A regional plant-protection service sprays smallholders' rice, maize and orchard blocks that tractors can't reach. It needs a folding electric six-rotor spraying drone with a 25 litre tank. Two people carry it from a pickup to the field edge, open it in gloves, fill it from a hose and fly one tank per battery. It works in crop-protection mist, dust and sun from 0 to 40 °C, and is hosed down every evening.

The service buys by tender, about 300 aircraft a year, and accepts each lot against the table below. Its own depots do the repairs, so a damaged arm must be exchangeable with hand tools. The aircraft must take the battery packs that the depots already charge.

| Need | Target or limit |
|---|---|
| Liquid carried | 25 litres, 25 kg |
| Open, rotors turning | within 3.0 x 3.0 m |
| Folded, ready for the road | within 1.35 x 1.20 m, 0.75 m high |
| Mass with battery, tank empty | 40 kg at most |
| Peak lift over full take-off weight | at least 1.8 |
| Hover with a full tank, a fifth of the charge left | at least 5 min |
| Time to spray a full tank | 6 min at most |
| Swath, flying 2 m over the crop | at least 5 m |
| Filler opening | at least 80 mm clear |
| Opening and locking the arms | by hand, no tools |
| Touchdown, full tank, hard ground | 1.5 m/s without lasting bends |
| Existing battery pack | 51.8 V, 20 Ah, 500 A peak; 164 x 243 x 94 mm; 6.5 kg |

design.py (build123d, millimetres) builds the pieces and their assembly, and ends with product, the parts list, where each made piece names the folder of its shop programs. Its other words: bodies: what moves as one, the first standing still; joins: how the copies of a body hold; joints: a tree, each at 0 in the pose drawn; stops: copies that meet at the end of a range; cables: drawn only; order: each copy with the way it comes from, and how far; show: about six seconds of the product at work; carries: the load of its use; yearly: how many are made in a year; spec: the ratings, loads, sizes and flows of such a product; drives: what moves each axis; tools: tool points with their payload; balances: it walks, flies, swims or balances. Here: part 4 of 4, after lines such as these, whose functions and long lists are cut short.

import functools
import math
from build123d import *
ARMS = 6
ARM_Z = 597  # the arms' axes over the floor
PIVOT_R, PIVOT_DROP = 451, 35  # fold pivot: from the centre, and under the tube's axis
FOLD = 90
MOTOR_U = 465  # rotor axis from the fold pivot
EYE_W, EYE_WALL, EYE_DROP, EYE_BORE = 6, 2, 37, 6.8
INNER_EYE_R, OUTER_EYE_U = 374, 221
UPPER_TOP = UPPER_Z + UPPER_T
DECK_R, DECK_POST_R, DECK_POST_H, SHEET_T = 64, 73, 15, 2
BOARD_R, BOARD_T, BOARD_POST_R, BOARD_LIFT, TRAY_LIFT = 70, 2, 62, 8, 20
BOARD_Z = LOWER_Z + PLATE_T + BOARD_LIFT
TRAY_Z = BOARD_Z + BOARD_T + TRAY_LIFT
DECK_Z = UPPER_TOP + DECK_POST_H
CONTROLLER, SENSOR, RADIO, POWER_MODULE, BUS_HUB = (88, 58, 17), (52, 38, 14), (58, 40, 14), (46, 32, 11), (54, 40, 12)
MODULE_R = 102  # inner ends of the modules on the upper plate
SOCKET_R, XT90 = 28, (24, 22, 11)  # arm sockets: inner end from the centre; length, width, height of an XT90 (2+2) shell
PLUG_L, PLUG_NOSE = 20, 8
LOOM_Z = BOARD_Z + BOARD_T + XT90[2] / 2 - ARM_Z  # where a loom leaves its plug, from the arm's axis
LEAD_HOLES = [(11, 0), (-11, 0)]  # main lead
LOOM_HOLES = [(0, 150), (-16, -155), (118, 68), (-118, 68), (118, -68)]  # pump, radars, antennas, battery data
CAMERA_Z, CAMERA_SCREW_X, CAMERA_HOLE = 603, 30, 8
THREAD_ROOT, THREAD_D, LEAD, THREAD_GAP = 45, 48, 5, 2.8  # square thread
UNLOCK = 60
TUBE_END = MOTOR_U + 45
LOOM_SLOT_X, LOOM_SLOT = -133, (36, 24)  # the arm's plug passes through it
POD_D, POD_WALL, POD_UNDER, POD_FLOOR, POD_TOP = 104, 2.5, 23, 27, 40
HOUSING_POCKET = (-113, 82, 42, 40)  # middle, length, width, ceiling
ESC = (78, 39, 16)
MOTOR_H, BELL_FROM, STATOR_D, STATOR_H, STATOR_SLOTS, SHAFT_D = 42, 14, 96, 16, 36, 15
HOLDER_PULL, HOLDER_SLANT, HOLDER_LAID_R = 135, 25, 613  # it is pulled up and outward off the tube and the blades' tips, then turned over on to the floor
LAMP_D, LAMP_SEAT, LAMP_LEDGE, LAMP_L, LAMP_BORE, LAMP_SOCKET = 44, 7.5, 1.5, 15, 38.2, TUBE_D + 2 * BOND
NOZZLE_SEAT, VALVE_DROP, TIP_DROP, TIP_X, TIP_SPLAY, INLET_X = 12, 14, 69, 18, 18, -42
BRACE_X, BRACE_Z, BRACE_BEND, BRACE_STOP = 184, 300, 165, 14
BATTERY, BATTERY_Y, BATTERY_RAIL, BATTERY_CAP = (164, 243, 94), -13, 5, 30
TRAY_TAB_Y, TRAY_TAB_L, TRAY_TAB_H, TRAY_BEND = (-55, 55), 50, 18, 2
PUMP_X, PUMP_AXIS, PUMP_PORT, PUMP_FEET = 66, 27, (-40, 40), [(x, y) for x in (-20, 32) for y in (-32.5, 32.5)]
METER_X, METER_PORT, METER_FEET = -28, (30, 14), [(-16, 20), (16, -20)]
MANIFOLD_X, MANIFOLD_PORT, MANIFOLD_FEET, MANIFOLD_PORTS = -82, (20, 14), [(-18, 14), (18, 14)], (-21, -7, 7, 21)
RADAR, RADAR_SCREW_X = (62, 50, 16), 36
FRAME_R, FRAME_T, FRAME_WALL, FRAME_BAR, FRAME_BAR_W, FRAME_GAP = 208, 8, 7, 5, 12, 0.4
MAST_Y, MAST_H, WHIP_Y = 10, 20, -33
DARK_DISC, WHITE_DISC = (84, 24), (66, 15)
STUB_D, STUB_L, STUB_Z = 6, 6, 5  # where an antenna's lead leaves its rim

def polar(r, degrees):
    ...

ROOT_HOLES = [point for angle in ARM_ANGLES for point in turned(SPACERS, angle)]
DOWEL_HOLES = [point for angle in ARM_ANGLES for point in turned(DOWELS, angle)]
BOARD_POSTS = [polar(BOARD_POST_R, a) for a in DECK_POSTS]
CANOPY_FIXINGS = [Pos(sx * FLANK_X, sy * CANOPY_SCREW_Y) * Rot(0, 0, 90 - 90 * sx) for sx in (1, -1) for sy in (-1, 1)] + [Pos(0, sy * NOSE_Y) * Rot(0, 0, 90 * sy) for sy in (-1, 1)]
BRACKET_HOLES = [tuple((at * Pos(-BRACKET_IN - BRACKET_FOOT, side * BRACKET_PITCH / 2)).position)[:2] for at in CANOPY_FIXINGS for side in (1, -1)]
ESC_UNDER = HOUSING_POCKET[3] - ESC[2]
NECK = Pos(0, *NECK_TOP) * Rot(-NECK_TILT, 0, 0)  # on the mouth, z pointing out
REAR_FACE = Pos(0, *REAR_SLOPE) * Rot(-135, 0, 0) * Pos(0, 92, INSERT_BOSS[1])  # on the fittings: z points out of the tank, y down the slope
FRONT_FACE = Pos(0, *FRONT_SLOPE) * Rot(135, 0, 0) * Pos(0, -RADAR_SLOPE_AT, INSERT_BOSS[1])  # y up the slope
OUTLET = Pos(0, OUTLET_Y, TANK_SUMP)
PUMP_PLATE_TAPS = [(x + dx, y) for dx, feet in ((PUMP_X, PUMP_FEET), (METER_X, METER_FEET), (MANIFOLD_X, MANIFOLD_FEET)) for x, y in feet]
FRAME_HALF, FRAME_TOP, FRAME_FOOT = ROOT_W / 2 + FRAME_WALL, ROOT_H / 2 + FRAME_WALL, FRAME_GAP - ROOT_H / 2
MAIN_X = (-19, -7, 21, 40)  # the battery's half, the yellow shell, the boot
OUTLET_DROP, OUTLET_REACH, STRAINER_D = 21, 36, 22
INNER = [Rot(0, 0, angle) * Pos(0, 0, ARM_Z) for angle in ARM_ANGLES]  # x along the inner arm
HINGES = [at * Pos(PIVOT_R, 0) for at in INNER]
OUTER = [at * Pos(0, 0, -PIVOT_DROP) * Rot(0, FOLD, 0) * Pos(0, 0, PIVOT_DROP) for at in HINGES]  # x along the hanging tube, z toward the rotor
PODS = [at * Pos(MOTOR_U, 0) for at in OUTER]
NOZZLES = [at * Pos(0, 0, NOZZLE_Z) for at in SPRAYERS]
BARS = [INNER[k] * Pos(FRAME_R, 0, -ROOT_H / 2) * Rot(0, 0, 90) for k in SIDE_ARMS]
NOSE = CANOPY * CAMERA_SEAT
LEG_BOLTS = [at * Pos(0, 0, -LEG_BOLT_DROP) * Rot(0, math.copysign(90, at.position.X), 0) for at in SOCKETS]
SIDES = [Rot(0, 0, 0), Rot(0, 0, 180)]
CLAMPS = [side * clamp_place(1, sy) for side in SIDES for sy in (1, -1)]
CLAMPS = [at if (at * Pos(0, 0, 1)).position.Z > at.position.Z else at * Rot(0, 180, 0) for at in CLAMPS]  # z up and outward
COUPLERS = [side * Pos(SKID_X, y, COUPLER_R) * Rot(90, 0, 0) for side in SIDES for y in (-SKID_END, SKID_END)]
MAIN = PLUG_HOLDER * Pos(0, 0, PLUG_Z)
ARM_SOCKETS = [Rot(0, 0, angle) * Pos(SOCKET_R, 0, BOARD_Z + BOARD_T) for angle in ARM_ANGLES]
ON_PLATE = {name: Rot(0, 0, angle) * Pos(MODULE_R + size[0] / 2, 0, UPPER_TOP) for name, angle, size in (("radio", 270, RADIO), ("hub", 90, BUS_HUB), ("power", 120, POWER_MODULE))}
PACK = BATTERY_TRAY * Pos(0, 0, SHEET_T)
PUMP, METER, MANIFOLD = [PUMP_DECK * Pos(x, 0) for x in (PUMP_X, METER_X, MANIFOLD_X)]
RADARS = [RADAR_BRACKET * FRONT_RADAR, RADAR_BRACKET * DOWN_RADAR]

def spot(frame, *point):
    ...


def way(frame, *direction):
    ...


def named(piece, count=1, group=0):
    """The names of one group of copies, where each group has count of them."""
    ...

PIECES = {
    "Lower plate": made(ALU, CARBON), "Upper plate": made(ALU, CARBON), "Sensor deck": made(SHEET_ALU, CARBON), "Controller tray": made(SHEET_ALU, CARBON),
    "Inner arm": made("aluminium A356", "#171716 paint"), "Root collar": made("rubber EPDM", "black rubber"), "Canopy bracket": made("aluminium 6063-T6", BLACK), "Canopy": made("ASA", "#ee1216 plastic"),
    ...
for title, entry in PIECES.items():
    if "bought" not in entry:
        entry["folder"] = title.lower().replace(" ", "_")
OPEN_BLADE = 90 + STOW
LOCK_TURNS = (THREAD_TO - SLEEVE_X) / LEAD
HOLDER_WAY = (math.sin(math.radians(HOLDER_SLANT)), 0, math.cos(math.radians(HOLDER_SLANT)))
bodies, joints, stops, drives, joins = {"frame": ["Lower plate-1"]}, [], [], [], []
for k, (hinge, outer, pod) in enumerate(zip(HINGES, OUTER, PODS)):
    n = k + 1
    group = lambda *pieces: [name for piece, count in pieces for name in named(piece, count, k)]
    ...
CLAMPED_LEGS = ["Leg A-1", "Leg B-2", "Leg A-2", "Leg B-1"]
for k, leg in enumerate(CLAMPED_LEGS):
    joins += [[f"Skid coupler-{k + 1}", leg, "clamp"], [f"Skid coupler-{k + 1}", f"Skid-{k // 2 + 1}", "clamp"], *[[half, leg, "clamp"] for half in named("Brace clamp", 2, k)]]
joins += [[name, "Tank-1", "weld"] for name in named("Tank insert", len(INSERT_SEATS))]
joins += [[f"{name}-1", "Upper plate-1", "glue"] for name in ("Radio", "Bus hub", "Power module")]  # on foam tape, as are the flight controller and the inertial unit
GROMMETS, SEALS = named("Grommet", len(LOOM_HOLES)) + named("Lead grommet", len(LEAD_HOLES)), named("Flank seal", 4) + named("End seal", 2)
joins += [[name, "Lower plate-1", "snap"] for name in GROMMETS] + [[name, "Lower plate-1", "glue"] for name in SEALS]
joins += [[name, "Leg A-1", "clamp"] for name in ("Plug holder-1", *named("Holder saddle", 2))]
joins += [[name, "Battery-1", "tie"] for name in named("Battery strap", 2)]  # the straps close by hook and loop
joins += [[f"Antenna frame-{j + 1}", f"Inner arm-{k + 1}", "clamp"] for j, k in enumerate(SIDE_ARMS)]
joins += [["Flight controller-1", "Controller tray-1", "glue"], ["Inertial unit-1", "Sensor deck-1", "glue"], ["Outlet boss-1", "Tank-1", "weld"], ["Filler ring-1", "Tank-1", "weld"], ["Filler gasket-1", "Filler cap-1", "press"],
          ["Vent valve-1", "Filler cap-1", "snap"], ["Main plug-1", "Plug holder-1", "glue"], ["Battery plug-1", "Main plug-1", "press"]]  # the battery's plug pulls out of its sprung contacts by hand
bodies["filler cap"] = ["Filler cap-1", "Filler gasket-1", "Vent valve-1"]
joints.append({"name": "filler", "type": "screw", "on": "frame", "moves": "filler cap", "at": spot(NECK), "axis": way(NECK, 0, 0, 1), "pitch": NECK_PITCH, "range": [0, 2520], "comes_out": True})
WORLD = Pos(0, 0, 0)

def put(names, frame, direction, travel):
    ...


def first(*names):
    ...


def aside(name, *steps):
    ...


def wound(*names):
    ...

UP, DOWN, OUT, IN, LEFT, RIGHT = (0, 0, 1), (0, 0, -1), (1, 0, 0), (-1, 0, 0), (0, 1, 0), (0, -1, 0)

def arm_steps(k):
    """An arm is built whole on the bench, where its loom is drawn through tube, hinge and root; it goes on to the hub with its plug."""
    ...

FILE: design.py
def side_steps(j):
    """A side's legs find their two sockets while the couplers are slack."""
    at, ends = SIDES[j], ((2 * j, RIGHT), (2 * j + 1, LEFT))
    steps = [step for k, direction in ends for step in (put(f"Skid coupler-{k + 1}", at, direction, 30), put(CLAMPED_LEGS[k], at, direction, 30))]
    if j == 0:
        steps += [put("Plug holder-1", MAIN, UP, 20), put(named("Holder saddle", 2), MAIN, DOWN, 15), put(named("Holder screw", 4), MAIN, UP, 40), put(named("Holder nut", 4), MAIN, DOWN, 15), put(["Main plug-1", "Plug boot-1"], MAIN, OUT, 30)]
    return [aside(f"side {j + 1}", first(f"Skid-{j + 1}"), *steps), put(f"@side {j + 1}", WORLD, DOWN, 40), *[put(named("Coupler screw", 2, k), COUPLERS[k], OUT, 25) for k, _ in ends]]


def clamp_steps(k):
    upper, lower = named("Brace clamp", 2, k)
    return [put(upper, CLAMPS[k], UP, 20), put(lower, CLAMPS[k], DOWN, 20), put(named("Gear bolt", 2, k + 2) + [f"Ear screw-{k + 1}"], CLAMPS[k], UP, 40), put(named("Gear nut", 2, k + 2) + [f"Ear nut-{k + 1}"], CLAMPS[k], DOWN, 15)]


inserts, insert_screws, post_screws, plate_screws = named("Tank insert", 10), named("Insert screw", 10), named("Post screw", 12), named("Lower plate screw", len(BRACKET_HOLES + BOARD_POSTS))
order = [
    first("Lower plate-1"), put(GROMMETS + named("Arm dowel", len(DOWEL_HOLES)), WORLD, UP, 10), put(named("Leg socket", 4), WORLD, DOWN, 10), put(named("Socket screw", 12), WORLD, UP, 15),
    put(named("Canopy bracket", 6) + named("Board post", 4), WORLD, UP, 10), put(plate_screws, WORLD, DOWN, 45),
    aside("board", first("Distribution board-1"), put(named("Arm socket", ARMS), WORLD, UP, 10)), put("@board", WORLD, UP, 20), put(named("Tray post", 4), WORLD, UP, 25),
    *[step for k in range(ARMS) for step in arm_steps(k)], put(SEALS, WORLD, UP, 60),
    put(named("Lower root screw", len(ROOT_HOLES) - 4) + named("Socket centre screw", 4), WORLD, DOWN, 50),
    *[{"put": [f"Arm plug-{k + 1}"], "path": [[v * (PLUG_NOSE + 1) for v in way(at, *OUT)], [0, 0, 60]]} for k, at in enumerate(ARM_SOCKETS)],
    put("Controller tray-1", WORLD, UP, 40), put(post_screws[:4], WORLD, UP, 40), put("Flight controller-1", WORLD, UP, 40),
    aside("upper plate", first("Upper plate-1"), put(named("Deck post", 4), WORLD, UP, 10), put(post_screws[4:8], WORLD, DOWN, 15)), put("@upper plate", WORLD, UP, 20),
    put(named("Upper root screw", len(ROOT_HOLES)), WORLD, UP, 30), put("Sensor deck-1", WORLD, UP, 10), put(post_screws[8:], WORLD, UP, 15), put(["Inertial unit-1", "Radio-1", "Bus hub-1", "Power module-1"], WORLD, UP, 30),
    *side_steps(0), *side_steps(1),
    *[step for k, at in enumerate(LEG_BOLTS) for step in (put(f"Gear bolt-{k + 1}", at, UP, 40), put(f"Gear nut-{k + 1}", at, DOWN, 15))],
    aside("outlet", first("Tank outlet-1"), put("Outlet ring-1", WORLD, UP, 40)),
    aside("tank", first("Tank-1"), put(inserts[:4], WORLD, UP, 90), put(inserts[4:8], REAR_FACE, UP, 20), put(inserts[8:], FRONT_FACE, UP, 20),
          put("Outlet boss-1", WORLD, DOWN, 15), put("@outlet", WORLD, DOWN, 40), put("Filler ring-1", NECK, UP, 15),
          put("Battery tray-1", WORLD, UP, 70), put(insert_screws[:4], WORLD, UP, 70),
          put("Pump plate-1", REAR_FACE, UP, 20), put(insert_screws[4:8], REAR_FACE, UP, 20), put(["Pump-1", "Flow meter-1", "Manifold-1"], REAR_FACE, UP, 20), put(named("Pump screw", len(PUMP_PLATE_TAPS)), REAR_FACE, UP, 60),
          put("Radar bracket-1", FRONT_FACE, UP, 30), put(insert_screws[8:], FRONT_FACE, UP, 30),
          *[step for j, at in enumerate(RADARS) for step in (put(f"Radar-{j + 1}", at, UP, 60), put(named("Radar screw", 2, j), at, UP, 60))],
          put(named("Brace", 2), WORLD, DOWN, 30), put(named("Tank bush", 4), WORLD, UP, 50), put(named("Tank bolt", 4), WORLD, UP, 75), put(named("Saddle washer", 4), WORLD, DOWN, 20), put(named("Tank nut", 4), WORLD, DOWN, 15)),
    put("@tank", WORLD, DOWN, 520), *[step for k in range(len(CLAMPS)) for step in clamp_steps(k)],  # the braces float on the tank's bolts until their clamps are shut
    aside("canopy", first("Canopy-1"), put(["Camera pod-1", "Camera lens-1", *named("Head lamp", 2)], NOSE, UP, 10), put(named("Camera screw", 2), NOSE, DOWN, 15)), put("@canopy", WORLD, UP, 110),
    *[put(f"Canopy screw-{k + 1}", at, OUT, 20) for k, at in enumerate(CANOPY_FIXINGS)],
    # To lift the canopy later, the antenna frames are slackened and slid outward
    *[step for j, disc in enumerate(("White antenna-1", "Dark antenna-1")) for step in (
        aside(f"antenna {j + 1}", first(f"Antenna frame-{j + 1}"), put(named("Antenna mast", 2, j), WORLD, UP, 10), put(disc, WORLD, UP, 10), put(named("Mast screw", 2, j), WORLD, DOWN, 90)),
        put(f"@antenna {j + 1}", WORLD, UP, 110), put(f"Antenna bar-{j + 1}", BARS[j], IN, 160), put(named("Frame screw", 2, j), WORLD, DOWN, 20))],
    put("Whip antenna-1", WORLD, DOWN, 15),
    aside("filler cap", first("Filler cap-1"), put("Filler gasket-1", NECK, DOWN, 30), put("Vent valve-1", NECK, DOWN, 30)), put("@filler cap", NECK, UP, 30),
    {"put": ["Battery-1"], "path": [[0, 0, TRAY_TAB_H - SHEET_T - BATTERY_RAIL + 1], [0, -400, 0]]}, wound(*named("Battery strap", 2)), put("Battery plug-1", MAIN, IN, 15),
    *[put(f"Blade holder-{k + 1}", at, HOLDER_WAY, 2 * HOLDER_PULL) for k, at in enumerate(INNER)]]

# ---------------------------------------------------------------- wiring and hoses
BLACK_LEAD, RED_LEAD, HOSE = "black rubber", "#d81e1e plastic", "clear"


def cable(d, corners, finish=BLACK_LEAD, bend=3.4):
    """A lead or hose through corners (body, point[, radius]), which are rounded to so many diameters; it is given by the ends of its arcs."""
    points = [Vector(corner[1]) for corner in corners]
    ways = [(b - a).normalized() for a, b in zip(points, points[1:])]
    through = [(corners[0][0], points[0], ways[0])]
    for k in range(1, len(points) - 1):
        radius = corners[k][2] if len(corners[k]) > 2 else bend * d
        reach = radius * math.tan(math.radians(ways[k - 1].get_angle(ways[k])) / 2)
        through += [(corners[k - 1][0], points[k] - ways[k - 1] * reach, ways[k - 1]), (corners[k][0], points[k] + ways[k] * reach, ways[k])]
    through.append((corners[-1][0], points[-1], ways[-1]))
    through = [step for step, after in zip(through, through[1:]) if (step[1] - after[1]).length > 1] + through[-1:]
    return {"d": d, "finish": finish, "through": [[body, [round(v, 2) for v in point], [round(v, 4) for v in heading]] for body, point, heading in through]}


def on(body, frame, *points):
    """Corners in a frame's coordinates; a fourth number is the bend's radius."""
    return [(body, spot(frame, *point[:3]), *point[3:]) for point in points]


def fixed(*points):
    return on("frame", WORLD, *points)


# Rails: 51.8 V from the battery, through its protection, the anti-spark plug (the isolator) and two 4 AWG leads to the distribution board: 146 A in loaded hover, 240 A rated, 480 A at the peak of all six motors.
#        12 V 2 A and 5 V 3 A from the power module, whose feed is fused on the board; 5 V 0.1 A from each speed controller to its lamp. Both boards have a conformal coat.
# Battery: it measures its own current and charge, and reports them by CAN, through the plug's signal pins, to the flight controller.
# Motors: each on three 12 AWG phase leads from its speed controller (80 A), which has two twisted 10 AWG leads and a signal pair to an XT90 (2+2) on the board.
# The flight controller drives the six signal pairs and the pump's pulse width through the board's header; the radio's disarm command stops the motors.
# Pump: 51.8 V 2 A, fused on the board. Flow meter: bus hub. Inertial unit, both GNSS antennas, radars (in a chain) and radio: flight controller. Camera and whip: radio.
# The compass is in the dark antenna, on its mast 210 from the main leads. There are no brakes or encoders.
# Liquid: outlet, pump, flow meter, manifold, and a 6 mm hose to each nozzle; the tank breathes in and out through the cap's valve.
# The suction hose has a clip on each barb, and looms and hoses are sleeved and tied to the frame; only their runs are given
cables = []
PHASE_Z = HOUSING_POCKET[3] - 9
for k, (inner, hinge, pod) in enumerate(zip(INNER, HINGES, PODS)):
    arm = f"arm {k + 1}"
    for d, y, z in ((5, 3, 0), (5, -3, 0), (2.5, 0, -4.5)):  # supply pair and signal pair; their slack lies in the root
        start = LOOM_Z + z * 0.7
        cables.append(cable(d, on("frame", inner, (SOCKET_R + XT90[0] + PLUG_L, y, start), (120, y, start), (160, y, 12 + z), (200, y, z - 12), (240, y, 10 + z), (290, y, z))
                            + on(arm, hinge, (PIVOT_DROP + z, y, z, PIVOT_DROP + z + 8)) + on(arm, pod, (LOOM_SLOT_X - z - 5, y, z), (LOOM_SLOT_X - z - 5, y, ESC_UNDER))))
    for side in (-1, 0, 1):
        cables.append(cable(4.5, on(arm, pod, (HOUSING_POCKET[0] + ESC[0] / 2, 5 * side, PHASE_Z), (-STATOR_D / 2 - 3, 5 * side, PHASE_Z), (-STATOR_D / 2 + 8, 5 * side, POD_FLOOR + BELL_FROM - 1))))
    cables.append(cable(2.5, on(arm, pod, (LOOM_SLOT_X + 8, 0, ESC_UNDER), (LOOM_SLOT_X + 8, 0, 0), (TUBE_END - MOTOR_U + LAMP_LEDGE, 0, 0))))

BOARD_TOP, PORT_Z, CONTROLLER_END = BOARD_Z + BOARD_T, TRAY_Z + SHEET_T + CONTROLLER[2] / 2, CONTROLLER[0] / 2
HEADER_AT, AUX_AT, PUMP_AT = (0, -58), (-12, 60), (12, 60)  # connectors on the distribution board
HUB_PORT_Z, RADIO_PORT_Z = [UPPER_TOP + size[2] / 2 for size in (BUS_HUB, RADIO)]
MAIN_D, MAIN_Z, BATTERY_PORT = 9.5, 538, (45, -BATTERY[1] / 2, 66)  # the main leads cross high enough for the battery to be lifted out
for side, finish, (x, y) in zip((-1, 1), (RED_LEAD, BLACK_LEAD), LEAD_HOLES):
    cables.append(cable(MAIN_D, on("frame", MAIN, (MAIN_X[3], 5 * side, 0), (MAIN_X[3] + 25, 5 * side, 0)) + fixed((172 - 6 * side, -82 - 3 * side, 430 + 7 * side, 45), (158 - 5 * side, -90 - 6 * side, MAIN_Z + 3),
                        (x + 30, -52 - 9 * side, MAIN_Z), (x, y, MAIN_Z), (x, y, BOARD_TOP)), finish, 3.05))
for d, finish, side, lift in ((MAIN_D, RED_LEAD, -1, 0), (MAIN_D, BLACK_LEAD, 1, 0), (2.5, BLACK_LEAD, 0, 4.5)):
    x, y, z = BATTERY_PORT
    cables.append(cable(d, on("frame", PACK, (x - lift, y, z + 6 * side), (x - lift, y - 70 - 3 * side - 2 * lift, z + 6 * side)) + on("frame", MAIN, (MAIN_X[0] - 35 + 5 * side, 5 * side, lift), (MAIN_X[0], 5 * side, lift)), finish, 3.05))
cables.append(cable(2.5, fixed((16.5, -CONTROLLER_END, PORT_Z), (16.5, -54.5, PORT_Z), (44, -54.5, PORT_Z), (66, -38, PORT_Z), (*LOOM_HOLES[4], PORT_Z), (*LOOM_HOLES[4], 552), (150, -72, 552, 12), (164, -73, 520, 30), (166, -72, 424, 45))
                    + on("frame", MAIN, (MAIN_X[3] + 20, 0, -6, 20), (MAIN_X[3], 0, -4.5))))
rear, front = LOOM_HOLES[:2]
cables += [
    cable(4, fixed((5.5, -CONTROLLER_END, PORT_Z), (5.5, HEADER_AT[1], PORT_Z), (5.5, HEADER_AT[1], BOARD_TOP + 2))),
    cable(4, fixed((*AUX_AT, BOARD_TOP + 2), (*AUX_AT, PORT_Z)) + on("frame", ON_PLATE["power"], (-44, -5.5, POWER_MODULE[2] / 2), (-POWER_MODULE[0] / 2, -5.5, POWER_MODULE[2] / 2))),
    cable(3, on("frame", ON_PLATE["power"], (POWER_MODULE[0] / 2, -5.5, 6.5), (36, -5.5, 6.5)) + fixed((-42, 170, HUB_PORT_Z + 1), (-11, 170, HUB_PORT_Z), (-11, MODULE_R + BUS_HUB[0], HUB_PORT_Z))),
    cable(3, fixed((11, MODULE_R, HUB_PORT_Z), (11, 86, HUB_PORT_Z), (5.5, 62, PORT_Z), (5.5, CONTROLLER_END, PORT_Z))),
    cable(3, fixed((-5.5, CONTROLLER_END, PORT_Z), (-5.5, 72, PORT_Z), (-5.5, 72, DECK_Z + 9), (-5.5, SENSOR[0] / 2, DECK_Z + 9))),
    cable(3, fixed((-5.5, -CONTROLLER_END, PORT_Z), (-5.5, -62, PORT_Z), (0, -86, RADIO_PORT_Z), (0, -MODULE_R, RADIO_PORT_Z))),
    cable(3, fixed((11, -MODULE_R, RADIO_PORT_Z), (11, -72, RADIO_PORT_Z), (70, -60, RADIO_PORT_Z), (75, -120, RADIO_PORT_Z), (32, -176, RADIO_PORT_Z), (0, -183, RADIO_PORT_Z), (0, -183, CAMERA_Z), spot(NOSE))),  # slack for lifting the canopy
    cable(2.5, fixed((-11, -MODULE_R, RADIO_PORT_Z), (-11, -84, RADIO_PORT_Z), (-2, -84, 594), (front[0] + 2, front[1], 594), (front[0] + 2, front[1], 557), (70, -80, 559), (185, WHIP_Y, 559), (FRAME_R - 3.5, WHIP_Y, 559))),
    cable(3, fixed((-16.5, -CONTROLLER_END, PORT_Z), (-16.5, -60, PORT_Z), (-10, -80, 602), (-7, -96, 606), (front[0] - 2, front[1], 606), (front[0] - 2, front[1], 548), (-84, -150, 535), (-168, -266, 300)) + on("frame", RADARS[0], (-55, 12, 8), (-RADAR[0] / 2, 12, 8))),
    cable(3, on("frame", RADARS[0], (RADAR[0] / 2, -12, 8), (50, -12, 8)) + on("frame", RADARS[1], (50, 30, 8), (50, 12, 8), (RADAR[0] / 2, 12, 8))),
    cable(4, fixed((*PUMP_AT, BOARD_TOP + 2), (*PUMP_AT, 600), (-2, 92, 596), (rear[0] - 1.8, rear[1], 596), (rear[0] - 1.8, rear[1], 530), (80, 214, 530), (110, 214, 272)) + on("frame", PUMP, (76, -20, PUMP_AXIS), (76, 0, PUMP_AXIS), (56, 0, PUMP_AXIS))),
    cable(3, fixed((0, MODULE_R, HUB_PORT_Z), (0, 86, HUB_PORT_Z), (3, 86, 604), (rear[0] + 2, rear[1], 604), (rear[0] + 2, rear[1], 537), (74, 218, 537), (74, 218, 272)) + on("frame", METER, (0, 0, 54), (0, 0, 26)))]
for side, (x, y), (disc, _) in zip((1, -1), LOOM_HOLES[2:], (WHITE_DISC, DARK_DISC)):
    stub_z = ARM_Z + FRAME_TOP + MAST_H + STUB_Z
    cables.append(cable(3, fixed((16.5 * side, CONTROLLER_END, PORT_Z), (16.5 * side, 54.5, PORT_Z), (44 * side, 54.5, PORT_Z), (66 * side, 38, PORT_Z), (x, y, PORT_Z), (x, y, 552), (196 * side, 62, 552), (FRAME_R * side, 62, stub_z), (FRAME_R * side, disc / 2 + STUB_L, stub_z))))

cables += [
    cable(13, on("frame", OUTLET, (0, OUTLET_REACH, -OUTLET_DROP), (0, OUTLET_REACH + 15, -OUTLET_DROP)) + on("frame", PUMP, (PUMP_PORT[0], 108, PUMP_AXIS), (*PUMP_PORT, PUMP_AXIS)), HOSE),
    cable(8, on("frame", PUMP, (PUMP_PORT[0], -PUMP_PORT[1], PUMP_AXIS), (PUMP_PORT[0], -70, PUMP_AXIS)) + on("frame", METER, (0, -70, METER_PORT[1]), (0, -METER_PORT[0], METER_PORT[1])), HOSE, 3.2),
    cable(8, on("frame", METER, (0, *METER_PORT), (0, 60, METER_PORT[1])) + on("frame", MANIFOLD, (0, 60, MANIFOLD_PORT[1]), (0, *MANIFOLD_PORT)), HOSE, 3.2)]
HOSE_Y = 224  # the spray hoses rise behind the tank
# for each port of the manifold: its arm, the height at which its hose crosses under the hub, and the corners on the way
for x, (k, z, way_round) in zip(MANIFOLD_PORTS, ((3, 535, [(-215, 0)]), (2, 552, []), (1, 552, [polar(HOSE_Y / math.sin(math.radians(60)), 60)]), (0, 543, [(115, HOSE_Y), (215, 0)]))):
    arm = f"arm {k + 1}"
    port, slope = Vector(spot(MANIFOLD, x, -MANIFOLD_PORT[0], MANIFOLD_PORT[1])), Vector(0, 1, 1)
    foot = port + slope * (HOSE_Y - port.Y)
    cables.append(cable(6, fixed(tuple(port), tuple(foot), (foot.X, HOSE_Y, z), *[(*corner, z) for corner in way_round]) + on("frame", INNER[k], (INNER_EYE_R - 50, 0, -EYE_DROP))
                        + on(arm, HINGES[k], (PIVOT_DROP - EYE_DROP, 0, -EYE_DROP)) + on(arm, OUTER[k], (OUTER_EYE_U + 35, 0, -EYE_DROP, 50)) + on(arm, NOZZLES[k], (INLET_X - 45, 0, -VALVE_DROP, 50), (INLET_X, 0, -VALVE_DROP)), HOSE, 3.2))

every = lambda pattern, value: {pattern.format(k + 1): value for k in range(ARMS)}
product = {
    "name": "Folding spray hexacopter, 25 litres",
    "yearly": 300,
    "pieces": PIECES, "bodies": bodies, "joins": joins, "joints": joints, "stops": stops, "drives": drives,
    "cables": cables, "order": order,
    "balances": True,
    "tools": [{"on": "Tank-1", "at": [0, 0, BRACE_Z], "payload_kg": 25}],
    "carries": [{"on": ["Tank-1"], "newtons": 250}],
    "show": [
        {"move": every("holder {}.slide", HOLDER_PULL), "seconds": 0.4},
        {"move": {**every("holder {}.turn", 180), **every("lock {}.slide", UNLOCK)}, "seconds": 0.7},
        {"move": every("fold {}", FOLD), "seconds": 1.4},
        {"move": {**every("lock {}.slide", LOCK_TURNS * LEAD), **every("lock {}.turn", 360 * LOCK_TURNS)}, "seconds": 0.3},
        {"move": {**every("lock {}.slide", 0), **every("lock {}.turn", 0)}, "seconds": 0.7, "steady": True},
        {"move": {**every("blade {}a", OPEN_BLADE), **every("blade {}b", OPEN_BLADE)}, "seconds": 0.9},
        {"move": every("rotor {}", 1440), "light": True, "seconds": 2, "steady": True}],
    "spec": {
        "grams": 29000,
        "volts": 51.8,
        "flows": [{"of": "water", "bar": 0, "in": spot(NECK, 0, 0, -10), "out": spot(OUTLET, 0, OUTLET_REACH - 2, -OUTLET_DROP), "bore": 6}]},
}
